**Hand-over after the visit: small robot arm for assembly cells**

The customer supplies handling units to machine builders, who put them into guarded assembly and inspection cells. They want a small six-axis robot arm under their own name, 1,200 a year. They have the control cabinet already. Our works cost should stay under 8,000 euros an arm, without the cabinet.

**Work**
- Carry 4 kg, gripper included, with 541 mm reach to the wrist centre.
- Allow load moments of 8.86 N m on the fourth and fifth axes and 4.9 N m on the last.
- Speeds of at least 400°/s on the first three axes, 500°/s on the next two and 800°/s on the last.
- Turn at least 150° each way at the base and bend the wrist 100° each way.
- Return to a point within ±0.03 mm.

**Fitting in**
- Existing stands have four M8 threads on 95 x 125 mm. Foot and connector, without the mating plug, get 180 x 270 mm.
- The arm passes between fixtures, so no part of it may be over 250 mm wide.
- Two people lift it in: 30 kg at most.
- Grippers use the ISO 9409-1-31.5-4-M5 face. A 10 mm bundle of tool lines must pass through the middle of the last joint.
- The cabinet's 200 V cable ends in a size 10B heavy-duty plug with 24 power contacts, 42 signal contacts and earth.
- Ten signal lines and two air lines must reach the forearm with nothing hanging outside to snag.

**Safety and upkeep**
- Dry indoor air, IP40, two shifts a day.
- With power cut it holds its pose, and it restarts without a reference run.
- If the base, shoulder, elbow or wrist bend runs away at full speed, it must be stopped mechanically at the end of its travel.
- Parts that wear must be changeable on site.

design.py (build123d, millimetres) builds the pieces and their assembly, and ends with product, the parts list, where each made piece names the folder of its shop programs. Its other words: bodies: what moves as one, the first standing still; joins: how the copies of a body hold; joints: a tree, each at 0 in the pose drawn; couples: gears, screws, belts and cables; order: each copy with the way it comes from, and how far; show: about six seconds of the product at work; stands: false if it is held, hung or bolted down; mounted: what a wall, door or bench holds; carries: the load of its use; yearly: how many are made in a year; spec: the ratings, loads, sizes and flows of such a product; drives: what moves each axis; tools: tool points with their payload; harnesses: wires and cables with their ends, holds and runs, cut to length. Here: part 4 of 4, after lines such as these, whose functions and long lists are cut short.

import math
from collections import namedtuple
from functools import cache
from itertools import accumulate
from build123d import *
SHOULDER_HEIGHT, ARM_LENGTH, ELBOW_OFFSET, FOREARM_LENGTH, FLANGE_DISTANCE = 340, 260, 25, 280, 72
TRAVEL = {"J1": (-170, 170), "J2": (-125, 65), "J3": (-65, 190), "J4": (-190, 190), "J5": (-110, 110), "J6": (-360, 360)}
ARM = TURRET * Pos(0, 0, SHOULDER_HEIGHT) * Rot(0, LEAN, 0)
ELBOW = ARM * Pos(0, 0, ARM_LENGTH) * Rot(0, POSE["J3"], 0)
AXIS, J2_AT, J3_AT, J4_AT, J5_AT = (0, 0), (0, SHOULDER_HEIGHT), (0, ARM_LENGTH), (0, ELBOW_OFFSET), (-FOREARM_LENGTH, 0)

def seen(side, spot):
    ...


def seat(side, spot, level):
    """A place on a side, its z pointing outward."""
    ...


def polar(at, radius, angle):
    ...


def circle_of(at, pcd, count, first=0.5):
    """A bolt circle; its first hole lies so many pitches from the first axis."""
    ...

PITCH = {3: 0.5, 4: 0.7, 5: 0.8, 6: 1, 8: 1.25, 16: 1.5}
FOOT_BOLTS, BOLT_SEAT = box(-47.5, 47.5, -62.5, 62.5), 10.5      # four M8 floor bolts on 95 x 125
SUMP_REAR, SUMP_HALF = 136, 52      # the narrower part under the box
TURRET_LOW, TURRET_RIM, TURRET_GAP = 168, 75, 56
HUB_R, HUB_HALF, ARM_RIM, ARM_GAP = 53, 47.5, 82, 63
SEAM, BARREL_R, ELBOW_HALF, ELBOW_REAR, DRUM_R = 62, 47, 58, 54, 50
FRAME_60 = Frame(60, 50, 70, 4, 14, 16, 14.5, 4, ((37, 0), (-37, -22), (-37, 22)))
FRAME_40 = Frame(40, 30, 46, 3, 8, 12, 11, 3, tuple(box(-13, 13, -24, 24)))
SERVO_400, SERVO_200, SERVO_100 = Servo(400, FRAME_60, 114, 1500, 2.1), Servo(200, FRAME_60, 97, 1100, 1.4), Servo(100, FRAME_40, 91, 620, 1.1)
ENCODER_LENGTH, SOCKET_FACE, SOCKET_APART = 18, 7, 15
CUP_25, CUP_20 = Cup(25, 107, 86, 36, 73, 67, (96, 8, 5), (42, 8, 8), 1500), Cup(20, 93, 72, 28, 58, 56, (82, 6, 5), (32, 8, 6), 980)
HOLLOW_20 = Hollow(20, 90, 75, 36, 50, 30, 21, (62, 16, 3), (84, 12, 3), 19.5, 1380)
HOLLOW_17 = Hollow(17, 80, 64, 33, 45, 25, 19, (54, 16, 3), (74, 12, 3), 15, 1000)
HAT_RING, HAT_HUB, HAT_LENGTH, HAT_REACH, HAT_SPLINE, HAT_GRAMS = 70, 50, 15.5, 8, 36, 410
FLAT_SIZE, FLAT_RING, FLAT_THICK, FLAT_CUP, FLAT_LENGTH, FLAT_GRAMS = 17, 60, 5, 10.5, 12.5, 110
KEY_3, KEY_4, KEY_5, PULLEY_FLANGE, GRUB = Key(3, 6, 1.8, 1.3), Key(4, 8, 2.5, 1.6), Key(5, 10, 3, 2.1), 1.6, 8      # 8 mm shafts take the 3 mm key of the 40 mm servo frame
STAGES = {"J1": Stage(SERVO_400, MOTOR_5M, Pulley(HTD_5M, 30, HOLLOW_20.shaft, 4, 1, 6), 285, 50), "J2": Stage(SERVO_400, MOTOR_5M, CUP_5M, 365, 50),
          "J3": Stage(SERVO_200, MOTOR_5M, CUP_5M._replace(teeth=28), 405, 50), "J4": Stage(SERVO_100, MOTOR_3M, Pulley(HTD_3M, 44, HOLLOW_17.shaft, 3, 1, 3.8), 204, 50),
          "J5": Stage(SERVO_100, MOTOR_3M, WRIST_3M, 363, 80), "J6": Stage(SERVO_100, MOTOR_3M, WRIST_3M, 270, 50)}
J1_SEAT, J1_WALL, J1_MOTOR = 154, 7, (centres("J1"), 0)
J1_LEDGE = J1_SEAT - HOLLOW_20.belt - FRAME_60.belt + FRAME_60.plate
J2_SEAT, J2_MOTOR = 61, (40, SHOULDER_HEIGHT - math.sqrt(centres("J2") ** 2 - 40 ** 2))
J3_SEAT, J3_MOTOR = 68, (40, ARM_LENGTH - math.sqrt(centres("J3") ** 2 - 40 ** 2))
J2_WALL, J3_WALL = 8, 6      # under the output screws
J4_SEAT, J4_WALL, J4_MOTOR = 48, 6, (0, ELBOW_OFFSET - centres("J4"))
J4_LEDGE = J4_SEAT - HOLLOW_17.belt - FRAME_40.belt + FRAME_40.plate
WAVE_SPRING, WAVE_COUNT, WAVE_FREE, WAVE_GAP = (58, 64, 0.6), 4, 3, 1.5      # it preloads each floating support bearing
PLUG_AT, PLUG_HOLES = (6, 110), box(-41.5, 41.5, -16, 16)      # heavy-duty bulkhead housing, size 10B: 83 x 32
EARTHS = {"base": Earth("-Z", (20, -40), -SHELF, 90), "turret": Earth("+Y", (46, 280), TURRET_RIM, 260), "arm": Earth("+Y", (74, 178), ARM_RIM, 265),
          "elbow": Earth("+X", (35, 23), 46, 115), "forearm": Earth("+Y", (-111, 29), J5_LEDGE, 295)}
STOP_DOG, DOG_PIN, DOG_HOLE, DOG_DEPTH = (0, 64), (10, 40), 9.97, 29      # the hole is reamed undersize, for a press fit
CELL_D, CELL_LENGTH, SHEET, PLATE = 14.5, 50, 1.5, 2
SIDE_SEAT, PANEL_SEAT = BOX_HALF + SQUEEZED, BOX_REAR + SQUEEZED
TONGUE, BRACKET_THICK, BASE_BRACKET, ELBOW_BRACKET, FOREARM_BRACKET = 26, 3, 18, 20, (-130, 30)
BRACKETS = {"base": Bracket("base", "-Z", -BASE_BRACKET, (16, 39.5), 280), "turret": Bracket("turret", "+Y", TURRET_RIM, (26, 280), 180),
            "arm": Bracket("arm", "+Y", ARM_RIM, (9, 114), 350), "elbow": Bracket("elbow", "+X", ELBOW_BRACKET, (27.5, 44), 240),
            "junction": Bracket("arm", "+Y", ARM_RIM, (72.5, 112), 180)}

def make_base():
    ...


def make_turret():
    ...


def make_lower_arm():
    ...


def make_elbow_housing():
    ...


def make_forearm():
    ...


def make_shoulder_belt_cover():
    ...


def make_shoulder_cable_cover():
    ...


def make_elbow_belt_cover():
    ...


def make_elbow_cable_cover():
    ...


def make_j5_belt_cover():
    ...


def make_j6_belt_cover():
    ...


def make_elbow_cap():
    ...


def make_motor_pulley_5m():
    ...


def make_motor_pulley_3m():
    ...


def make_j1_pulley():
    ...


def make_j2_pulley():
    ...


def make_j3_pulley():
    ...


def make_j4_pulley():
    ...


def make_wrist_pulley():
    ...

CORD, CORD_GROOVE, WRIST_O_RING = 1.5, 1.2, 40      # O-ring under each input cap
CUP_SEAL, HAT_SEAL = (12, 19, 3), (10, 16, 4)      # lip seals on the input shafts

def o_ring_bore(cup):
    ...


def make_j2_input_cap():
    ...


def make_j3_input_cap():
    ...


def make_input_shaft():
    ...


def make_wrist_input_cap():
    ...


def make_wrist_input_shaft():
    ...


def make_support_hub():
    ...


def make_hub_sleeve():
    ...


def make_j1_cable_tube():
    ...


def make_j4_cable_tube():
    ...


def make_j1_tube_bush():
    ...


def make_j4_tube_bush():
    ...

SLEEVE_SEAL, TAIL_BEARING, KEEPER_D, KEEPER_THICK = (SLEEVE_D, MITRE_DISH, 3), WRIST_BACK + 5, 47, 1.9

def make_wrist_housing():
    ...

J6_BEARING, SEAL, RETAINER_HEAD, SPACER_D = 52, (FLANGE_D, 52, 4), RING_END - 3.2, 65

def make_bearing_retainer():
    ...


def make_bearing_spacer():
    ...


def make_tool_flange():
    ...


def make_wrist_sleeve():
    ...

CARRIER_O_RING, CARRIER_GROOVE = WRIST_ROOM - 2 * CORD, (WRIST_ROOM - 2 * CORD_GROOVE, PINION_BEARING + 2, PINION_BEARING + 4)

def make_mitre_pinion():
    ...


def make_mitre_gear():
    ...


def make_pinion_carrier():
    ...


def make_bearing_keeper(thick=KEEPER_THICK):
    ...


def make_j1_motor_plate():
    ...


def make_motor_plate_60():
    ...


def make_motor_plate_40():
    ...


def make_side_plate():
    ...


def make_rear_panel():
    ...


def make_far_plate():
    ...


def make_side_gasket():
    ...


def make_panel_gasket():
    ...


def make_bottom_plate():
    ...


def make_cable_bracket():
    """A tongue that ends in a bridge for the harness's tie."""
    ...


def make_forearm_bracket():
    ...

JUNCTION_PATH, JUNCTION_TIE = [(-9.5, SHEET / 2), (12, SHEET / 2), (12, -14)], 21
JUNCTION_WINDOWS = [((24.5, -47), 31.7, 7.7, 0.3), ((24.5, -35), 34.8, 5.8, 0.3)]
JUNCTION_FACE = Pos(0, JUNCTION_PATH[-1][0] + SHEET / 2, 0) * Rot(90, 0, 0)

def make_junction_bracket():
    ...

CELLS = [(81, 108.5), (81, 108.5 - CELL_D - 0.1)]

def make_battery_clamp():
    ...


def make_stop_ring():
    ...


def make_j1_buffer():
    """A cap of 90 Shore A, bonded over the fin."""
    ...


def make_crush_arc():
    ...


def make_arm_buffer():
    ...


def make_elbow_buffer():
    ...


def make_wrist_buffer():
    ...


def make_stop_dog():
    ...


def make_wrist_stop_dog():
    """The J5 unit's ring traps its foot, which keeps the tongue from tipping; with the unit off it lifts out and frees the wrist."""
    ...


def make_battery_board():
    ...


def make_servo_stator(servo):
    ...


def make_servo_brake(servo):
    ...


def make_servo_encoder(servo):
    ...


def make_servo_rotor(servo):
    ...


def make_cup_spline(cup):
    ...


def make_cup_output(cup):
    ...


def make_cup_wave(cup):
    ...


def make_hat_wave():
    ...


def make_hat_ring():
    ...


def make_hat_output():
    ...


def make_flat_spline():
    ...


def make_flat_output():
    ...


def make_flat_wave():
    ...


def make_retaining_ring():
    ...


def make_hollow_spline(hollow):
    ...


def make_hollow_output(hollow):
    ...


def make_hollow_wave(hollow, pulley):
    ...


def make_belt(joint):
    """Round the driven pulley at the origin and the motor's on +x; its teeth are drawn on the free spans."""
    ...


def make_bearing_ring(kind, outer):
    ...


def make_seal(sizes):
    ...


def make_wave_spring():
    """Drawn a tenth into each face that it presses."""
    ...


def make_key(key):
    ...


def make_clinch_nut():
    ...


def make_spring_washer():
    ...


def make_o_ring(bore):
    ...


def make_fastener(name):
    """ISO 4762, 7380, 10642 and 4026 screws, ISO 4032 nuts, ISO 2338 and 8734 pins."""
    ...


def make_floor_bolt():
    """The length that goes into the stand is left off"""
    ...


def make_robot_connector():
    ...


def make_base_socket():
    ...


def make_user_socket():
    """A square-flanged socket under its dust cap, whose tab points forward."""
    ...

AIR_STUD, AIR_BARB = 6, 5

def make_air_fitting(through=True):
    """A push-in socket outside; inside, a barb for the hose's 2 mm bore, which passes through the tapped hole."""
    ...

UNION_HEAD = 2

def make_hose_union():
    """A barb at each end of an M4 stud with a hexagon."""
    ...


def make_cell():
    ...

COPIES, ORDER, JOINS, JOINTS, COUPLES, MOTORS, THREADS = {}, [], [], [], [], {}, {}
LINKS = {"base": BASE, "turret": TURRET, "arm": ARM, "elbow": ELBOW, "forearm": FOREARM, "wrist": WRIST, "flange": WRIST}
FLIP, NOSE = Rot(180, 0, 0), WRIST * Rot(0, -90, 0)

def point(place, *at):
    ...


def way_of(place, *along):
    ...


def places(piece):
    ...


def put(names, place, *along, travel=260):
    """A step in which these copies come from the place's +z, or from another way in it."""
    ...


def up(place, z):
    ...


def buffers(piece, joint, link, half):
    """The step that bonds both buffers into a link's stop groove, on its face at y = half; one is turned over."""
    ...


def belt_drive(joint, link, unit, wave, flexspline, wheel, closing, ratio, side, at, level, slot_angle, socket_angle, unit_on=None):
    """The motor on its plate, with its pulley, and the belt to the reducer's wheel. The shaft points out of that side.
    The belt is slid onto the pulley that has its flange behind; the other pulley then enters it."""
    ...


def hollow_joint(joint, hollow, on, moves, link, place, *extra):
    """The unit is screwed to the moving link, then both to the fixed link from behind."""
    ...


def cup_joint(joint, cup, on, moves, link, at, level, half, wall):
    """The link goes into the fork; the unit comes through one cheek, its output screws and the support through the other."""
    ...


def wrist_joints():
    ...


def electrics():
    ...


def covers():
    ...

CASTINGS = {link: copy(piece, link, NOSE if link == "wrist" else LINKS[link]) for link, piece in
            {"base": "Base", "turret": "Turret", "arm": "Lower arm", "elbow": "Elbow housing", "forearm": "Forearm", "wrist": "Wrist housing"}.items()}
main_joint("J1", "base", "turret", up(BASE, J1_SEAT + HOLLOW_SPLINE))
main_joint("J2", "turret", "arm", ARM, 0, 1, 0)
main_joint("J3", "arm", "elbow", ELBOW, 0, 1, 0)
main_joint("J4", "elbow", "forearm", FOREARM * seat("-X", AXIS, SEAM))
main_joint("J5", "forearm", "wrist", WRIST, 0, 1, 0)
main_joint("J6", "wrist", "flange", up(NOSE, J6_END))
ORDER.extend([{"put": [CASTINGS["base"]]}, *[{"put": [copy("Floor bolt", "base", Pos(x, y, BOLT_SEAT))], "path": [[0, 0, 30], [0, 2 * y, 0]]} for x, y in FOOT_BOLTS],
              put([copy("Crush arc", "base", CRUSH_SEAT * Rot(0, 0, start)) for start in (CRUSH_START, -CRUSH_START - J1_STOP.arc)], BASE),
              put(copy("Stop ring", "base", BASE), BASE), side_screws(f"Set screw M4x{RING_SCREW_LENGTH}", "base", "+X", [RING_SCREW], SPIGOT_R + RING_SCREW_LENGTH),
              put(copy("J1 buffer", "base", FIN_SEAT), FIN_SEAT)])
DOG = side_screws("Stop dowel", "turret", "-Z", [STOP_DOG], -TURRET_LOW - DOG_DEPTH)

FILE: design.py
belt_drive("J1", *hollow_joint("J1", HOLLOW_20, "base", "turret", CASTINGS["turret"], seat("-Z", AXIS, -J1_SEAT), DOG), STAGES["J1"].ratio, "+Z", J1_MOTOR, J1_LEDGE - FRAME_60.plate, 180, 180)
ORDER.append({"group": "lower arm", "steps": [put(CASTINGS["arm"], ARM), buffers("Arm buffer", "J2", "arm", HUB_HALF)]})
JOINS.extend([[*DOG["put"], CASTINGS["turret"], "press"], ["J1 buffer-1", "Stop ring-1", "glue"]])
belt_drive("J2", *cup_joint("J2", CUP_25, "turret", "arm", "@lower arm", J2_AT, J2_SEAT, HUB_HALF, J2_WALL), STAGES["J2"].ratio, "-Y", J2_MOTOR, TURRET_RIM, 90, 180)
ROLL = hollow_joint("J4", HOLLOW_17, "elbow", "forearm", CASTINGS["forearm"], ELBOW * seat("+X", J4_AT, -J4_SEAT))
ORDER[-2:] = [{"group": "upper arm", "steps": [put(CASTINGS["elbow"], ELBOW), buffers("Elbow buffer", "J3", "elbow", ELBOW_HALF), *ORDER[-2:]]}]      # J4 is screwed up on the bench
belt_drive("J3", *cup_joint("J3", CUP_20, "arm", "elbow", "@upper arm", J3_AT, J3_SEAT, ELBOW_HALF, J3_WALL), STAGES["J3"].ratio, "-Y", J3_MOTOR, ARM_RIM, 270, 0)
belt_drive("J4", *ROLL, STAGES["J4"].ratio, "-X", J4_MOTOR, J4_LEDGE - FRAME_40.plate, 90, 90)
wrist_joints()
electrics()
covers()


# ================================================================ wiring
# The controller stands in a cabinet of its own; its cable ends at the robot connector, which has 24 power contacts, 42 signal contacts and PE.
# The mains fuse and each drive's current limit are in the cabinet. All wires are fine-stranded, with thin ETFE walls and jackets for 300 V.
#   Motors: a screened cable each, its screen on the PE core: 200 V from the axis's drive; 2.1 A at J1 and J2, 1.4 A at J3, 1.1 A at J4 to J6, three times that at peak.
#   Earth: a 0.75 mm2 wire runs from the connector's PE to a screw in each casting in turn, in lugs crimped for two wires. The plates are bonded by their screws.
#   Brakes: 24 V, 0.3 A each, from the drive's brake output. They are spring-applied: the stop circuit cuts drives and brakes together.
#   Encoders: a screened cable each, with twisted pairs for 5 V, 0.1 A, for the battery board's 3.6 V and for RS-485; in the base the battery's pair runs by itself.
#   Each screen's drain wire joins the encoder's frame pin to a contact of its own, which the drive earths.
#   Ten user lines of 24 V, 0.5 A and two air hoses run from the base to the forearm.
# There are three harnesses. They part at plug pairs behind the base's far plate and under the elbow's cable cover, where the hoses have unions.
# Across each joint the cables lie loose and greased in a braided sleeve, which is tied to a bracket on both sides.
# They twist in the PTFE-coated tubes of J1 and J4 and in the sleeved hubs of J2 and J3; a long bow before the J3 hub and a loop behind the J4 tube share the twist.
Cable = namedtuple("Cable", "kind d")
MOTOR_CABLE, HEAVY_CABLE = Cable("4x0.14 screened torsion robot cable", 2.6), Cable("4x0.22 screened torsion robot cable", 2.9)
ENCODER_CABLE, DRIVE_CABLE = Cable("3x2x0.05 screened twisted-pair torsion robot cable with drain wire", 2.6), Cable("2x2x0.08 screened twisted-pair cable with drain wire", 2.6)
BATTERY_PAIR, HOSE = Cable("2x0.08 twisted pair", 1.6), Cable("PU hose", 3)
LOOMS = {"Base": ("base",), "Arm": ("turret", "arm"), "Upper arm": ("elbow", "forearm")}      # the links that each harness serves
JUNCTION = up(COPIES["Junction bracket-1"].place * JUNCTION_FACE, 3.5)
# Plug pairs: the harness before it, its kind, what it lies on, and its place, whose z points along that harness
PAIRS = {"base power": (0, "Micro-Fit 2x11", "Base-1", Pos(78, 54, 103) * Rot(0, 90, 0)), "base signal": (0, "DF11 2x12", "Base-1", Pos(78, 39.5, 94) * Rot(0, 90, 0)),
         "wrist signal": (0, "DF11 2x11", "Base-1", Pos(78, 46, 94) * Rot(0, 90, 0)),
         "arm power": (1, "Micro-Fit 2x10", "Junction bracket-1", JUNCTION * Pos(*JUNCTION_WINDOWS[0][0]) * FLIP),
         "arm signal": (1, "DF11 2x16", "Junction bracket-1", JUNCTION * Pos(*JUNCTION_WINDOWS[1][0]) * FLIP)}
TAILS = {"J1": (37, 36), "J2": (41, 36), "J3": (41, 41), "J4": (33, 31), "J5": (40, 32), "J6": (37, 32)}      # from each fork to its two plugs
USER_COLOURS = "brown red orange yellow green blue violet grey white black".split()


def end(on, by, place, *out, **more):
    return {"on": on, "by": by, "at": point(place), "out": way_of(place, *out), **more}


def hold(link, at, along, tie=None):
    return {"at": point(LINKS[link], *at), "along": way_of(LINKS[link], *Vector(along).normalized())} | ({"tie": tie} if tie else {})


def led(link, *points):
    return [point(LINKS[link], *p) for p in points]


def sleeved(*run):
    return {"via": list(run), "cover": "braid"}


def loom_of(link):
    return next(k for k, links in enumerate(LOOMS.values()) if link in links)


def harness_ends():
    """The ends of each harness. The housings that would not pass a cable tube go on after threading."""
    air = {k: end(f"Air fitting-{k}", "fitting", up(COPIES[f"Air fitting-{k}"].place, -AIR_STUD) * FLIP, after=f"Air fitting-{k}") for k in range(1, 5)}
    ends = [{"robot": end("Rear panel-1", "heavy-duty 67", up(COPIES["Robot connector-1"].place, -4) * FLIP, drawn="Robot connector-1", amps=4, fitted_in_place=True),
             "battery": {"board": "Battery board-1", "ref": "J3"}},
            {"user": end("Base socket-1", "JST SH 10", up(COPIES["Base socket-1"].place, -8) * FLIP), "air 1": air[3], "air 2": air[4]},
            {"user": end("User socket-1", "JST SH 10", up(COPIES["User socket-1"].place, -6) * FLIP, after="User socket-1"), "air 1": air[1], "air 2": air[2]}]
    for k, (link, (side, at, level, way)) in enumerate(EARTHS.items(), 1):
        face = LINKS[link] * seat(side, at, level)
        ends[loom_of(link)][f"{link} earth"] = end(f"Screw M4x8-{k}", "ring M4", face, *seen(side, polar(AXIS, 1, way)), 0, row=way_of(face))
    for joint, ((*_, cap), motor) in MOTORS.items():
        for name, plug, side in (("power", "Micro-Fit 2x3", -1), ("encoder", "JST GH 7", 1)):
            mouth = motor * Pos(SOCKET_FACE, side * SOCKET_APART / 2, ENCODER_LENGTH / 2 - STAGES[joint].servo.length)
            ends[loom_of(COPIES[cap].body)][f"{joint} {name}"] = end(cap, plug, mouth, 1, 0, 0, row=way_of(motor, 0, 1, 0), keyed="axis label and lead length",
                                                                    fitted_in_place=COPIES[cap].body == "forearm")
    for name, (k, plug, on, place) in PAIRS.items():
        for this, other, way in ((k, k + 1, 1), (k + 1, k, -1)):
            ends[this][name] = end(on, plug, place, 0, 0, way, row=way_of(place, 1, 0, 0), mates=f"{list(LOOMS)[other]}.{name}", fitted_in_place=way < 0)
    for k, place in enumerate(places("Hose union"), 1):
        ends[1][f"union {k}"], ends[2][f"union {k}"] = (end(f"Hose union-{k}", "fitting", barb) for barb in (up(place, UNION_HEAD), up(place, -AIR_STUD) * FLIP))
    return ends


def harness_lines():
    """The wires and the cables of each harness."""
    wires, cables, used = [[] for _ in LOOMS], [[] for _ in LOOMS], dict.fromkeys(PAIRS, 0)

    def line(first, start, pairs, stop, cores, kinds=None):
        """From an end of the first harness through those plug pairs to another end. Cores: net, pin at the start, pin at the stop, wire or colour, amps; a pin
        on another end has that end's name before it. Kinds: the cable in each harness."""
        stations = [[f"{start}.{core[1]}" if isinstance(core[1], int) else core[1] for core in cores]]
        for pair in pairs:
            stations.append([f"{pair}.{used[pair] + n + 1}" for n in range(len(cores))])
            used[pair] += len(cores)
        stations.append([f"{stop}.{core[2]}" for core in cores])
        for k, (near, far) in enumerate(zip(stations, stations[1:]), first):
            rows = [[net, a, b, *rest] for (net, _, _, *rest), a, b in zip(cores, near, far)]
            if not kinds:
                wires[k] += rows
                continue
            for source in dict.fromkeys(pin.split(".")[0] for pin in near):
                cables[k].append((BATTERY_PAIR if source == "battery" else kinds[k])._asdict() | {"from": source, "to": far[0].split(".")[0], "cores": [
                    [net, a.split(".")[1], b.split(".")[1], *rest] for net, a, b, *rest in rows if a.startswith(f"{source}.")]})
    for first, start, pairs, link in ((0, "robot", [], "base"), (0, "base earth", ["base power"], "turret"), (1, "turret earth", [], "arm"),
                                      (1, "arm earth", ["arm power"], "elbow"), (2, "elbow earth", [], "forearm")):
        line(first, start, pairs, f"{link} earth", [("PE", 67 if start == "robot" else 1, 1, "0.75 mm2 flex green-yellow")])
    line(1, "user", ["arm signal"], "user", [(f"USER{k}", k, k, f"AWG28 flex {colour}", 0.5) for k, colour in enumerate(USER_COLOURS, 1)])
    for loom in cables[1:]:
        loom += [HOSE._asdict() | {"from": f"air {k}", "to": f"union {k}"} for k in (1, 2)]
    for k, (joint, stage) in enumerate(STAGES.items()):
        last, power, signal, amps = loom_of(COPIES[MOTORS[joint][0][0]].body), 4 * k, 24 + 7 * k, stage.servo.amps
        line(0, "robot", ["base power", "arm power"][:last], f"{joint} power",
             [(f"{joint}_{net}", power + n, n, colour, amps * (n < 4)) for n, (net, colour) in enumerate((("U", "red"), ("V", "white"), ("W", "black"), ("PE", "green-yellow")), 1)],
             [HEAVY_CABLE if stage.servo is SERVO_400 else MOTOR_CABLE] * 3)
        line(0, "robot", ["base signal", "arm power"][:last], f"{joint} power",
             [(f"{joint}_BRAKE+", signal + 1, 5, "AWG28 flex yellow", 0.3), (f"{joint}_BRAKE-", signal + 2, 6, "AWG28 flex blue", 0.3)])
        line(0, "robot", ["wrist signal", "arm signal"] if last == 2 else ["base signal"][:last], f"{joint} encoder",
             [(f"{joint}_5V", signal + 3, 1, "red", 0.1), (f"{joint}_0V", signal + 4, 2, "black", 0.1),
              ("VBAT", f"battery.{2 * k + 1}", 3, "orange", 0.001), ("GND", f"battery.{2 * k + 2}", 4, "grey", 0.001),
              (f"{joint}_D+", signal + 5, 5, "blue", 0.02), (f"{joint}_D-", signal + 6, 6, "violet", 0.02), (f"{joint}_SCREEN", signal + 7, 7, "clear", 0)],
             [DRIVE_CABLE, ENCODER_CABLE, ENCODER_CABLE])
    return wires, cables


def harness_ways():
    """The holds and the runs of each harness."""
    holds = [{"rear fork": hold("base", (PANEL_SEAT - 10, *PLUG_AT), (-1, 0, 0)), "side fork": hold("base", (114, 32, 103), (-2, 3, -1)),
              "wall": hold("base", (88, 9.5 - SUMP_HALF, 58), (-1, 0, 0)) | {"by": "tape", "on": "Base-1", "row": [0, 0, 1]}, "J1 fork": hold("base", (36, -6, 26), (1, 0, -1))},
             {"foot": hold("base", (43, 32, 78), (-1, -1.5, -5)), "base": hold("base", (20.5, 14, BASE_BRACKET + 7.5), (-6, -1, 0), "Cable bracket-1"),
              "turret": hold("turret", (0, TURRET_RIM + 10, 280), (0, 0, 1), "Cable bracket-2"), "arm": hold("arm", (34.5, ARM_RIM + 10, 109.5), (1, 0, 6), "Cable bracket-3"),
              "top fork": hold("arm", (44, 72, 148), (1, -6, 1)), "J2 fork": hold("turret", (4, 50, 214), (-1, -3, 0)), "J3 fork": hold("arm", (75, 34, 127), (0, -4, -1))},
             {"junction": hold("arm", (BRACKETS["junction"].at[0] - JUNCTION_TIE, ARM_RIM + 9, 112), (0, 0, 1), "Junction bracket-1"),
              "elbow": hold("elbow", (ELBOW_BRACKET - 5.5, 16, 20.5), (-1, -7, 4), "Cable bracket-4"), "forearm": hold("forearm", (FOREARM_BRACKET[0], 0, 28.5), (-1, 0, 0), "Forearm bracket-1"),
              "J4 fork": hold("elbow", (52, 9, 18), (2, -1, -3)), "J5 fork": hold("forearm", (-105, 26, 18), (1, 1, -3)), "J6 fork": hold("forearm", (-176, -19, 31), (-2, -3, 0))}]
    runs = [[["robot", 8, "rear fork", 34, "side fork"], ["side fork", 39, "base power"], ["side fork", 36, "base signal"], ["side fork", 39, "wrist signal"],
             ["rear fork", 105, *led("base", (117, 0, 95), (118, -22, 70)), "wall", 95, *led("base", (56, -36, 56), (34, -20, 48)), "J1 fork"],
             ["battery", 100, *led("base", (-18, -14, 28), (6, -24, 32), (24, -12, 36)), "J1 fork"], ["base earth", 44, *led("base", (21, -18, 44)), "J1 fork"]],
            [["base power", 49, "foot"], ["base signal", 38, "foot"], ["wrist signal", 41, "foot"], sleeved("foot", 73, *led("base", (42, 22, 48)), "base"),
             sleeved("base", 324, *led("base", (2, 8, 34), (-2, 2, 62), (0, 0, 105), (0, 0, 130), (0, 0, 160), (0, 0, 190)),
                     *led("turret", (-7, 12, 220), (-16, 46, 232), (-6, 77, 249)), "turret"),
             sleeved("turret", 300, *led("turret", (0, 85, 315), (0, 66, 340)), *led("arm", (0, 38, 0), (4, 12, 24), (14, 5, 55), (24, 22, 83), (30, 50, 91), (32, 78, 92)), "arm"),
             sleeved("arm", 47, "top fork"), ["top fork", 51, "arm power"], ["top fork", 38, "arm signal"], ["top fork", 27, "union 1"], ["top fork", 30, "union 2"],
             ["top fork", 58, *led("arm", (63, 54, 142)), "J3 fork"], ["turret", 145, *led("turret", (10, 83, 250), (12, 76, 220)), "J2 fork"],
             ["user", 135, *led("base", (117, 24, 50), (100, 39, 46), (56, 35, 34)), "base"],
             ["air 1", 120, *led("base", (90, 37, 24), (55, 34, 22)), "base"], ["air 2", 125, *led("base", (90, 37, 36), (55, 35, 28)), "base"],
             ["turret earth", 100, *led("turret", (32, 82, 246), (10, 88, 250)), "turret"], ["arm earth", 85, *led("arm", (66, 78, 146), (42, 82, 132)), "arm"]],
            [["arm power", 97, *led("arm", (49, 42, 93), (50, 68, 83)), "junction"], ["arm signal", 86, *led("arm", (50, 70, 87)), "junction"],
             ["union 1", 67, *led("arm", (46, 75, 91)), "junction"], ["union 2", 67, *led("arm", (54, 75, 91)), "junction"],
             sleeved("junction", 260, *led("arm", (54, 93, 145), (58, 93, 185), (46, 94, 232), (18, 91, 260), (2, 64, 260)), *led("elbow", (6, 44, 5)), "elbow"),
             sleeved("elbow", 350, *led("elbow", (12, -4, 38), (18, -18, 52), (40, -22, 52), (61, -22, 41), (62, -24, 19), (42, -20, 10), (14, -7, 18), (-20, 0, 25)),
                     *led("forearm", (-82, 0, 0), (-101, 0, 9), (-114, 0, 24)), "forearm"),
             ["elbow", 105, *led("elbow", (16, -2, 36), (34, 6, 40)), "J4 fork"], ["elbow earth", 65, *led("elbow", (46, 17, 50), (44, 10, 38)), "J4 fork"],
             ["forearm", 95, *led("forearm", (-152, 13, 28), (-140, 26, 30), (-116, 25, 30)), "J5 fork"], ["forearm earth", 49, *led("forearm", (-99, 35, 0)), "J5 fork"],
             ["forearm", 54, "J6 fork"], ["forearm", 57, *led("forearm", (-165, 0, 27)), "user"], ["forearm", 36, "air 1"], ["forearm", 36, "air 2"]]]
    for held, laid in zip(holds, runs):
        laid += [[f"{joint} fork", length, f"{joint} {plug}"] for joint, pair in TAILS.items() if f"{joint} fork" in held for plug, length in zip(("power", "encoder"), pair)]
    return holds, runs


def arm_harnesses():
    return [dict(zip(("name", "after", "ends", "holds", "runs", "wires", "cables"), loom))
            for loom in zip(LOOMS, ("@rear panel", "@rear panel", "@junction"), harness_ends(), *harness_ways(), *harness_lines())]


def cell_leads(k):
    """A cell's own lead and the extension to the board. Their plug pair comes out of the window with the side plate."""
    x, z = CELLS[k - 1]
    pair, keyed = Pos(x - 8, CELL_D + SHEET + 3.5 - SIDE_SEAT, z), "either cell fits either socket"

    def wires(start, stop):
        return [[f"CELL{k}", f"{start}.1", f"{stop}.1", "AWG26 red", 0.01], ["GND", f"{start}.2", f"{stop}.2", "AWG26 black", 0.01]]
    return [{"name": f"Cell extension {k}", "after": "@rear panel", "wires": wires("socket", "board"),
             "ends": {"socket": end("Battery clamp-1", "JST SM 2", pair, 1, 0, 0, row=[0, 0, 1], mates=f"Cell {k}.plug", keyed=keyed),
                      "board": {"board": "Battery board-1", "ref": f"J{k}", "keyed": keyed}},
             "holds": {"wall": hold("base", (2, 6.2 - SUMP_HALF, 72 - 5 * k), (-1, 0, -1)) | {"by": "tape", "on": "Base-1"}},
             "runs": [["socket", 150, *led("base", (112 - 4 * k, -38, z - 8), (92, -36, z - 18), (42, -36, z - 14), (16, -44, 86 - 5 * k)), "wall",
                       55, *led("base", (-10, -42 + 4 * k, 38)), "board"]]},
            {"name": f"Cell {k}", "after": "@battery clamp", "wires": wires("cell", "plug"),
             "ends": {"cell": end(f"Cell-{k}", "lead", Pos(x - CELL_LENGTH / 2, 11.5 - SIDE_SEAT, z), -1, 0, 0, row=[0, 0, 1], pitch=1.2),
                      "plug": end("Battery clamp-1", "JST SM 2", pair, -1, 0, 0, row=[0, 0, 1], mates=f"Cell extension {k}.socket", keyed=keyed)},
             "runs": [["cell", 45, *led("base", (42, -40, z)), "plug"]]}]


HARNESSES = [*arm_harnesses(), *cell_leads(1), *cell_leads(2)]


# ================================================================ parts list
BLACK, GREY, WHITE = "#161618 paint", "#7d7f84 paint", "#f1f1f6 paint"
MADE = [("aluminium A356", BLACK, ["Base"]), ("aluminium A356", GREY, ["Turret", "Lower arm"]), ("aluminium A356", WHITE, ["Elbow housing", "Forearm"]),
        ("aluminium 6061-T6", WHITE, ["Wrist housing"]), ("steel C45", "#5a2426 paint", ["Wrist sleeve"]),
        ("PC-ABS", "#f1f1f6 plastic", ["Shoulder belt cover", "Shoulder cable cover", "Elbow belt cover", "Elbow cable cover", "J5 belt cover", "J6 belt cover", "Elbow cap"]),
        ("aluminium 6061-T6", "aluminium", ["Motor pulley 5M", "Motor pulley 3M", "J1 pulley", "J2 pulley", "J3 pulley", "J4 pulley", "Wrist pulley", "J2 input cap", "J3 input cap", "Wrist input cap",
                                            "Pinion carrier"]),
        ("steel C45", "blackened steel", ["Bearing retainer", "Bearing spacer", "Tool flange", "Support hub"]), ("steel C45", "#2c3a30 paint", ["J1 cable tube", "J4 cable tube"]),
        ("alloy steel 42CrMo4", "blackened steel", ["Stop ring", "Stop dog", "Wrist stop dog"]), ("steel C45", "steel", ["Input shaft", "Wrist input shaft", "Bearing keeper"]),
        ("rubber NBR", "black rubber", ["Side gasket", "Panel gasket"]), ("rubber NBR", "#b9b7a0 plastic", ["J1 buffer"]),
        ("structural steel S355", "zinc steel", ["Cable bracket"]), ("aluminium 3003-H14", "aluminium", ["Arm buffer", "Elbow buffer", "Wrist buffer"]), ("aluminium 1050-H14", "aluminium", ["Crush arc"]),
        ("alloy steel 42CrMo4", "steel", ["Mitre pinion", "Mitre gear"]), ("acetal (POM)", "white plastic", ["Hub sleeve", "J1 tube bush", "J4 tube bush"]),
        ("mild steel S235", "zinc steel", ["J1 motor plate", "Motor plate 60", "Motor plate 40"]), ("steel DC01", "#202024 paint", ["Side plate", "Far plate", "Rear panel", "Bottom plate"]),
        ("steel DC01", "zinc steel", ["Forearm bracket", "Junction bracket", "Battery clamp"]), ("FR4", "green", ["Battery board"])]
STANDARDS = {"Screw": "ISO4762", "Button screw": "ISO7380", "Countersunk screw": "ISO10642", "Set screw": "ISO4026", "Nut": "ISO4032", "Pin": "ISO2338"}
FASTENERS = {piece: f"{STANDARDS[kind]} {size}" for piece in sorted({c.piece for c in COPIES.values()})
             for kind, _, size in [piece.rpartition(" ")] if kind in STANDARDS and size[-1].isdigit()}
REDUCERS = {"J1": ("hollow shaft, size 20", HOLLOW_20.grams), "J2": ("cup, size 25", CUP_25.grams), "J3": ("cup, size 20", CUP_20.grams),
            "J4": ("hollow shaft with non-contact input seals, size 17", HOLLOW_17.grams), "J5": ("high-torque hat, size 14", HAT_GRAMS), "J6": ("flat cup with a large bore, size 17", FLAT_GRAMS)}


def bought(name, finish, material, grams, **more):
    return {"bought": name, "finish": finish, "material": material, "grams": round(grams, 1), **more}


def male(d, length):
    return [{"male": True, "d": d, "pitch": PITCH[d], "from": [0, 0, 0], "to": [0, 0, -length]}]


def parts_list():
    pieces = {name: {"folder": name.lower().replace(" ", "_"), "material": material, "finish": finish} for material, finish, names in MADE for name in names}
    pieces |= {name: {"bought": standard, "finish": "stainless steel" if name == "Countersunk screw M3x8" else "blackened steel"} for name, standard in FASTENERS.items()}
    for servo in (SERVO_400, SERVO_200, SERVO_100):
        name = f"AC servo motor {servo.watts} W 200 V, {servo.frame.square} mm frame, shaft shortened to {servo.frame.reach}, with 24 V brake and 17-bit absolute encoder"
        for part, share, finish in (("stator", 0.5, "#26272b paint"), ("rotor", 0.18, "steel"), ("brake", 0.27, "aluminium"), ("encoder", 0.05, "#8c1c1c plastic")):
            pieces[f"Servo {servo.watts} W {part}"] = bought(name, finish, "steel", share * servo.grams)
    for joint, (kind, grams) in REDUCERS.items():
        stage, belt = STAGES[joint], STAGES[joint].driver.belt
        build, shares = ("component set", (0.44, 0.15, 0.41)) if joint == "J6" else ("sealed, with crossed roller output", (0.47, 0.41, 0.12))
        for part, share, finish in zip(("circular spline", "flexspline", "wave generator"), shares, ("steel", "blackened steel", "steel")):
            pieces[f"{joint} {part}"] = bought(f"strain wave reducer {stage.ratio}:1, {kind}, {build}", finish, "steel", share * grams)
        pieces[f"{joint} belt"] = bought(f"timing belt HTD {stage.length}-{belt.pitch}M-{belt.width}", "black rubber", "rubber CR", stage.length * belt.width * belt.pitch / 1300)
    for piece, ((pcd, count, d), z0, z1) in THREADS.items():
        pieces[piece]["threads"] = [{"male": False, "d": d, "pitch": PITCH[d], "from": [*at, z0], "to": [*at, z1]} for at in circle_of(AXIS, pcd, count)]
    for kind, name, grams in (("688", "ball bearing 688-2RS, 8 x 16 x 5", 4), ("6901", "ball bearing 6901-2RS, 12 x 24 x 6", 11), ("6810", "ball bearing 6810-2RS, 50 x 65 x 7", 52),
                              ("6702", "ball bearing 6702-2RS, 15 x 21 x 4", 3.5), ("6804", "ball bearing 6804-2RS, 20 x 32 x 7", 18), ("RAU5005", "crossed roller bearing 50 x 61 x 5", 32)):
        pieces |= {f"Bearing {kind} {ring}": bought(name, "steel", "steel", share * grams) for ring, share in (("inner", 0.35), ("outer", 0.65))}
    pieces |= {f"{name} O-ring": {"bought": f"ORING {bore:g}x{CORD}", "material": "rubber NBR"}
               for name, bore in (("J2", o_ring_bore(CUP_25)), ("J3", o_ring_bore(CUP_20)), ("Wrist", WRIST_O_RING), ("Carrier", CARRIER_O_RING))}
    pieces |= {f"Key {wide}x{long}": bought(f"parallel key DIN 6885 B {wide} x {wide} x {long}", "steel", "steel", wide * wide * long * 0.00785) for wide, long, *_ in (KEY_3, KEY_4, KEY_5)}
    return pieces | {
        "Shaft seal": bought("shaft seal 45 x 52 x 4", "black rubber", "rubber NBR", 4),
        "Sleeve seal": bought("shaft seal 15 x 21 x 3", "black rubber", "rubber NBR", 1),
        "Retaining ring": bought("light snap ring for a 50 mm shaft, 48.5 x 53 x 0.75", "steel", "spring steel", 2, flexible=True),
        "Stop dowel": bought("hardened dowel pin ISO 8734 A {} x {}".format(*DOG_PIN), "steel", "steel", 24.5),
        "Floor bolt": bought("socket head cap screw M8 x 25, grade 12.9", "blackened steel", "steel", 14, threads=male(8, BOLT_SEAT)),
        "Input seal": bought("shaft seal 12 x 19 x 3", "black rubber", "rubber NBR", 1),
        "Wrist input seal": bought("shaft seal 10 x 16 x 4", "black rubber", "rubber NBR", 1),
        "Wave spring": bought("wave spring washer {} x {} x {} for bearing preload, {} waves, {} high when free".format(*WAVE_SPRING, WAVE_COUNT, WAVE_FREE), "blackened steel", "spring steel", 2.7, flexible=True),
        "Clinch nut": {"bought": "CLINCH M3"},
        "Spring washer": {"bought": "DIN137 M4"},
        "Robot connector": bought("heavy-duty modular bulkhead connector size 10B: 2 x 12 contacts 250 V 10 A, 42 contacts 32 V 4 A for AWG28, and PE", "#8d9094 paint", "aluminium", 190),
        "Base socket": bought("M12 panel socket, 12 pins, 30 V 1.5 A, with rear header", "nickel", "brass", 16, threads=male(16, 8)),
        "User socket": bought("flanged signal socket, 10 pins, 30 V 1 A, with rear header and dust cap", "black plastic", "PA6", 9),
        "Air fitting": bought("through-wall air fitting M5, 4 mm push-in socket to a barb for 3 x 2 hose", "brass", "brass", 2, threads=male(5, AIR_STUD)),
        "Hose union": bought("bulkhead union M4 with two barbs for 3 x 2 hose", "brass", "brass", 1.4, threads=male(4, AIR_STUD)),
        "Port plug": bought("air port blanking plug M5", "brass", "brass", 2, threads=male(5, AIR_STUD)),
        "Cell": bought("primary cell ER14505 3.6 V 2.4 Ah, not rechargeable, sleeved, with leads", "#1f7fd0 plastic", "steel", 19)}


# Rated and peak N m, and degrees a second. None is over the motor's torque through belt and reducer, at 75% efficiency for J1 to J3 and 65% for the wrist.
# J4: 0.47 N m reach the unit, whose input drags 0.1. J5 holds 8.86 + 0.4 for the wrist's weight + 0.15 from the mitre pair = 9.4, two thirds of what
# its motor gives. Its unit bears 30 at peak and 14 as the mean of a cycle; that of J6 bears 23 and 18.
RATINGS = {"J1": (44, 73, 480), "J2": (72, 127, 460), "J3": (33, 73, 520), "J4": (15, 36, 560), "J5": (14, 30, 560), "J6": (7, 12, 900)}


def placed(piece, shape):
    return [place * shape for place in places(piece)]


if __name__ == "__main__":
    assembly = Compound(children=[
        *placed("Base", make_base()),  # Base
        *placed("Turret", make_turret()),  # Turret
        *placed("Lower arm", make_lower_arm()),  # Lower arm
        *placed("Elbow housing", make_elbow_housing()),  # Elbow housing
        *placed("Forearm", make_forearm()),  # Forearm
        *placed("Wrist housing", make_wrist_housing()),  # Wrist housing
        *placed("Shoulder belt cover", make_shoulder_belt_cover()),  # Shoulder belt cover
        *placed("Shoulder cable cover", make_shoulder_cable_cover()),  # Shoulder cable cover
        *placed("Elbow belt cover", make_elbow_belt_cover()),  # Elbow belt cover
        *placed("Elbow cable cover", make_elbow_cable_cover()),  # Elbow cable cover
        *placed("J5 belt cover", make_j5_belt_cover()),  # J5 belt cover
        *placed("J6 belt cover", make_j6_belt_cover()),  # J6 belt cover
        *placed("Elbow cap", make_elbow_cap()),  # Elbow cap
        *placed("Motor pulley 5M", make_motor_pulley_5m()),  # Motor pulley 5M
        *placed("Motor pulley 3M", make_motor_pulley_3m()),  # Motor pulley 3M
        *placed("J1 pulley", make_j1_pulley()),  # J1 pulley
        *placed("J2 pulley", make_j2_pulley()),  # J2 pulley
        *placed("J3 pulley", make_j3_pulley()),  # J3 pulley
        *placed("J4 pulley", make_j4_pulley()),  # J4 pulley
        *placed("Wrist pulley", make_wrist_pulley()),  # Wrist pulley
        *placed("J2 input cap", make_j2_input_cap()),  # J2 input cap
        *placed("J3 input cap", make_j3_input_cap()),  # J3 input cap
        *placed("Wrist input cap", make_wrist_input_cap()),  # Wrist input cap
        *placed("Input shaft", make_input_shaft()),  # Input shaft
        *placed("Wrist input shaft", make_wrist_input_shaft()),  # Wrist input shaft
        *placed("Support hub", make_support_hub()),  # Support hub
        *placed("J1 cable tube", make_j1_cable_tube()),  # J1 cable tube

        *placed("J4 cable tube", make_j4_cable_tube()),  # J4 cable tube
        *placed("J1 tube bush", make_j1_tube_bush()),  # J1 tube bush
        *placed("J4 tube bush", make_j4_tube_bush()),  # J4 tube bush
        *placed("Stop ring", make_stop_ring()),  # Stop ring
        *placed("Crush arc", make_crush_arc()),  # Crush arc
        *placed("Stop dog", make_stop_dog()),  # Stop dog
        *placed("Wrist stop dog", make_wrist_stop_dog()),  # Wrist stop dog
        *placed("Bearing retainer", make_bearing_retainer()),  # Bearing retainer
        *placed("Tool flange", make_tool_flange()),  # Tool flange
        *placed("Mitre pinion", make_mitre_pinion()),  # Mitre pinion
        *placed("Mitre gear", make_mitre_gear()),  # Mitre gear
        *placed("Pinion carrier", make_pinion_carrier()),  # Pinion carrier
        *placed("Bearing keeper", make_bearing_keeper()),  # Bearing keeper
        *placed("Bearing spacer", make_bearing_spacer()),  # Bearing spacer
        *placed("Hub sleeve", make_hub_sleeve()),  # Hub sleeve
        *placed("Wrist sleeve", make_wrist_sleeve()),  # Wrist sleeve
        *placed("J1 motor plate", make_j1_motor_plate()),  # J1 motor plate
        *placed("Motor plate 60", make_motor_plate_60()),  # Motor plate 60
        *placed("Motor plate 40", make_motor_plate_40()),  # Motor plate 40
        *placed("Side plate", make_side_plate()),  # Side plate
        *placed("Far plate", make_far_plate()),  # Far plate
        *placed("Rear panel", make_rear_panel()),  # Rear panel
        *placed("Side gasket", make_side_gasket()),  # Side gasket
        *placed("Panel gasket", make_panel_gasket()),  # Panel gasket
        *placed("J1 buffer", make_j1_buffer()),  # J1 buffer
        *placed("Arm buffer", make_arm_buffer()),  # Arm buffer
        *placed("Elbow buffer", make_elbow_buffer()),  # Elbow buffer
        *placed("Wrist buffer", make_wrist_buffer()),  # Wrist buffer
        *placed("Bottom plate", make_bottom_plate()),  # Bottom plate
        *placed("Cable bracket", make_cable_bracket()),  # Cable bracket
        *placed("Forearm bracket", make_forearm_bracket()),  # Forearm bracket
        *placed("Junction bracket", make_junction_bracket()),  # Junction bracket
        *placed("Battery clamp", make_battery_clamp()),  # Battery clamp
        *placed("Battery board", make_battery_board()),  # Battery board
        *placed("Servo 400 W stator", make_servo_stator(SERVO_400)),  # Servo 400 W stator
        *placed("Servo 400 W rotor", make_servo_rotor(SERVO_400)),  # Servo 400 W rotor
        *placed("Servo 400 W brake", make_servo_brake(SERVO_400)),  # Servo 400 W brake
        *placed("Servo 400 W encoder", make_servo_encoder(SERVO_400)),  # Servo 400 W encoder
        *placed("Servo 200 W stator", make_servo_stator(SERVO_200)),  # Servo 200 W stator
        *placed("Servo 200 W rotor", make_servo_rotor(SERVO_200)),  # Servo 200 W rotor
        *placed("Servo 200 W brake", make_servo_brake(SERVO_200)),  # Servo 200 W brake
        *placed("Servo 200 W encoder", make_servo_encoder(SERVO_200)),  # Servo 200 W encoder
        *placed("Servo 100 W stator", make_servo_stator(SERVO_100)),  # Servo 100 W stator
        *placed("Servo 100 W rotor", make_servo_rotor(SERVO_100)),  # Servo 100 W rotor
        *placed("Servo 100 W brake", make_servo_brake(SERVO_100)),  # Servo 100 W brake
        *placed("Servo 100 W encoder", make_servo_encoder(SERVO_100)),  # Servo 100 W encoder
        *placed("J1 circular spline", make_hollow_spline(HOLLOW_20)),  # J1 circular spline
        *placed("J1 flexspline", make_hollow_output(HOLLOW_20)),  # J1 flexspline
        *placed("J1 wave generator", make_hollow_wave(HOLLOW_20, STAGES["J1"].driven)),  # J1 wave generator
        *placed("J2 circular spline", make_cup_spline(CUP_25)),  # J2 circular spline
        *placed("J2 flexspline", make_cup_output(CUP_25)),  # J2 flexspline
        *placed("J2 wave generator", make_cup_wave(CUP_25)),  # J2 wave generator
        *placed("J3 circular spline", make_cup_spline(CUP_20)),  # J3 circular spline
        *placed("J3 flexspline", make_cup_output(CUP_20)),  # J3 flexspline
        *placed("J3 wave generator", make_cup_wave(CUP_20)),  # J3 wave generator
        *placed("J4 circular spline", make_hollow_spline(HOLLOW_17)),  # J4 circular spline
        *placed("J4 flexspline", make_hollow_output(HOLLOW_17)),  # J4 flexspline
        *placed("J4 wave generator", make_hollow_wave(HOLLOW_17, STAGES["J4"].driven)),  # J4 wave generator
        *placed("J5 circular spline", make_hat_output()),  # J5 circular spline
        *placed("J5 flexspline", make_hat_ring()),  # J5 flexspline
        *placed("J5 wave generator", make_hat_wave()),  # J5 wave generator
        *placed("J6 circular spline", make_flat_spline()),  # J6 circular spline
        *placed("J6 flexspline", make_flat_output()),  # J6 flexspline
        *placed("J6 wave generator", make_flat_wave()),  # J6 wave generator
        *placed("J1 belt", make_belt("J1")),  # J1 belt
        *placed("J2 belt", make_belt("J2")),  # J2 belt
        *placed("J3 belt", make_belt("J3")),  # J3 belt
        *placed("J4 belt", make_belt("J4")),  # J4 belt
        *placed("J5 belt", make_belt("J5")),  # J5 belt
        *placed("J6 belt", make_belt("J6")),  # J6 belt
        *placed("Bearing 688 inner", make_bearing_ring("688", False)),  # Bearing 688 inner
        *placed("Bearing 688 outer", make_bearing_ring("688", True)),  # Bearing 688 outer
        *placed("Bearing 6901 inner", make_bearing_ring("6901", False)),  # Bearing 6901 inner
        *placed("Bearing 6901 outer", make_bearing_ring("6901", True)),  # Bearing 6901 outer
        *placed("Bearing 6810 inner", make_bearing_ring("6810", False)),  # Bearing 6810 inner
        *placed("Bearing 6810 outer", make_bearing_ring("6810", True)),  # Bearing 6810 outer
        *placed("Bearing 6702 inner", make_bearing_ring("6702", False)),  # Bearing 6702 inner
        *placed("Bearing 6702 outer", make_bearing_ring("6702", True)),  # Bearing 6702 outer
        *placed("Bearing 6804 inner", make_bearing_ring("6804", False)),  # Bearing 6804 inner
        *placed("Bearing 6804 outer", make_bearing_ring("6804", True)),  # Bearing 6804 outer
        *placed("Bearing RAU5005 inner", make_bearing_ring("RAU5005", False)),  # Bearing RAU5005 inner
        *placed("Bearing RAU5005 outer", make_bearing_ring("RAU5005", True)),  # Bearing RAU5005 outer
        *placed("Retaining ring", make_retaining_ring()),  # Retaining ring
        *placed("Shaft seal", make_seal(SEAL)),  # Shaft seal
        *placed("Sleeve seal", make_seal(SLEEVE_SEAL)),  # Sleeve seal
        *placed("Input seal", make_seal(CUP_SEAL)),  # Input seal
        *placed("Wrist input seal", make_seal(HAT_SEAL)),  # Wrist input seal
        *placed("Wave spring", make_wave_spring()),  # Wave spring
        *placed("Clinch nut", make_clinch_nut()),  # Clinch nut
        *placed("Spring washer", make_spring_washer()),  # Spring washer
        *placed("J2 O-ring", make_o_ring(o_ring_bore(CUP_25))),  # J2 O-ring
        *placed("J3 O-ring", make_o_ring(o_ring_bore(CUP_20))),  # J3 O-ring
        *placed("Wrist O-ring", make_o_ring(WRIST_O_RING)),  # Wrist O-ring
        *placed("Carrier O-ring", make_o_ring(CARRIER_O_RING)),  # Carrier O-ring
        *placed("Key 3x6", make_key(KEY_3)),  # Key 3x6
        *placed("Key 4x8", make_key(KEY_4)),  # Key 4x8
        *placed("Key 5x10", make_key(KEY_5)),  # Key 5x10
        *placed("Robot connector", make_robot_connector()),  # Robot connector
        *placed("Base socket", make_base_socket()),  # Base socket
        *placed("User socket", make_user_socket()),  # User socket
        *placed("Air fitting", make_air_fitting()),  # Air fitting
        *placed("Hose union", make_hose_union()),  # Hose union
        *placed("Port plug", make_air_fitting(False)),  # Port plug
        *placed("Cell", make_cell()),  # Cell
        *placed("Button screw M3x6", make_fastener("ISO7380 M3x6")),  # Button screw M3x6
        *placed("Button screw M3x12", make_fastener("ISO7380 M3x12")),  # Button screw M3x12
        *placed("Button screw M4x8", make_fastener("ISO7380 M4x8")),  # Button screw M4x8
        *placed("Countersunk screw M3x8", make_fastener("ISO10642 M3x8")),  # Countersunk screw M3x8
        *placed("Countersunk screw M3x10", make_fastener("ISO10642 M3x10")),  # Countersunk screw M3x10
        *placed("Countersunk screw M4x10", make_fastener("ISO10642 M4x10")),  # Countersunk screw M4x10
        *placed("Nut M4", make_fastener("ISO4032 M4")),  # Nut M4
        *placed("Pin 3x8", make_fastener("ISO2338 3x8")),  # Pin 3x8
        *placed("Floor bolt", make_floor_bolt()),  # Floor bolt
        *placed("Stop dowel", make_fastener("ISO8734 {}x{}".format(*DOG_PIN))),  # Stop dowel
        *placed("Screw M3x10", make_fastener("ISO4762 M3x10")),  # Screw M3x10
        *placed("Screw M3x12", make_fastener("ISO4762 M3x12")),  # Screw M3x12
        *placed("Screw M3x14", make_fastener("ISO4762 M3x14")),  # Screw M3x14
        *placed("Screw M3x22", make_fastener("ISO4762 M3x22")),  # Screw M3x22
        *placed("Screw M3x25", make_fastener("ISO4762 M3x25")),  # Screw M3x25
        *placed("Screw M3x28", make_fastener("ISO4762 M3x28")),  # Screw M3x28
        *placed("Screw M3x6", make_fastener("ISO4762 M3x6")),  # Screw M3x6
        *placed("Screw M3x8", make_fastener("ISO4762 M3x8")),  # Screw M3x8
        *placed("Screw M4x10", make_fastener("ISO4762 M4x10")),  # Screw M4x10
        *placed("Screw M4x12", make_fastener("ISO4762 M4x12")),  # Screw M4x12
        *placed("Screw M4x8", make_fastener("ISO4762 M4x8")),  # Screw M4x8
        *placed("Screw M4x20", make_fastener("ISO4762 M4x20")),  # Screw M4x20
        *placed("Screw M5x22", make_fastener("ISO4762 M5x22")),  # Screw M5x22
        *placed("Screw M5x25", make_fastener("ISO4762 M5x25")),  # Screw M5x25
        *placed("Screw M6x16", make_fastener("ISO4762 M6x16")),  # Screw M6x16
        *placed("Screw M8x20", make_fastener("ISO4762 M8x20")),  # Screw M8x20
        *placed("Set screw M3x8", make_fastener("ISO4026 M3x8")),  # Set screw M3x8
        *placed("Set screw M4x5", make_fastener("ISO4026 M4x5")),  # Set screw M4x5
        *placed("Set screw M4x8", make_fastener("ISO4026 M4x8")),  # Set screw M4x8
        *placed("Set screw M5x6", make_fastener("ISO4026 M5x6")),  # Set screw M5x6
    ])

product = {
    "name": "Six-axis industrial arm, 4 kg, 541 mm reach",
    "yearly": 1200,
    "pieces": parts_list(),
    "bodies": {body: [name for name, c in COPIES.items() if c.body == body] for body in dict.fromkeys(c.body for c in COPIES.values())},
    "joins": JOINS,
    "joints": JOINTS,
    "couples": COUPLES,
    "drives": [{"joint": joint, "by": MOTORS[joint][0][:2], "rated": rated, "peak": peak, "speed": speed, "brake": True} | ({"with": "J5"} if joint == "J6" else {})
               for joint, (rated, peak, speed) in RATINGS.items()],
    "tools": [{"on": "Tool flange-1", "at": point(NOSE, 0, 0, FLANGE_DISTANCE), "payload_kg": 4}],
    "harnesses": HARNESSES,
    "order": ORDER,
    "stands": False,      # it is bolted down inside a guarded cell
    "mounted": ["Base-1", *[name for name, c in COPIES.items() if c.piece == "Floor bolt"]],      # the bolts go into the steel stand
    "carries": [{"on": ["Tool flange-1"], "newtons": 40}],
    "spec": {"grams": 26000, "mates": [["Tool flange-1", "PCD 31.5"]], "volts": 200, "ip": 40,
             "loads": [{"joint": joint, "newton_metres": allowed} for joint, allowed in (("J4", 8.86), ("J5", 8.86), ("J6", 4.9))]},
    "show": [{"move": {"J1": -55, "J2": -45, "J3": 30, "J5": -59.5}, "seconds": 1.1},
             {"move": {"J2": -62, "J3": 22, "J5": -34.5}, "seconds": 0.6},
             {"move": {"J2": -45, "J3": 30, "J5": -59.5}, "seconds": 0.5},
             {"move": {"J1": 30, "J2": -10, "J3": 45, "J4": 120, "J5": 70, "J6": 200}, "seconds": 1.3},
             {"move": {"J1": 118, "J2": -45, "J3": 30, "J4": 0, "J5": -59.5, "J6": -170}, "seconds": 1.4},
             {"move": {"J2": -62, "J3": 22, "J5": -34.5}, "seconds": 0.6},
             {"move": {joint: 0 for joint in TRAVEL}, "seconds": 1.3}],
}
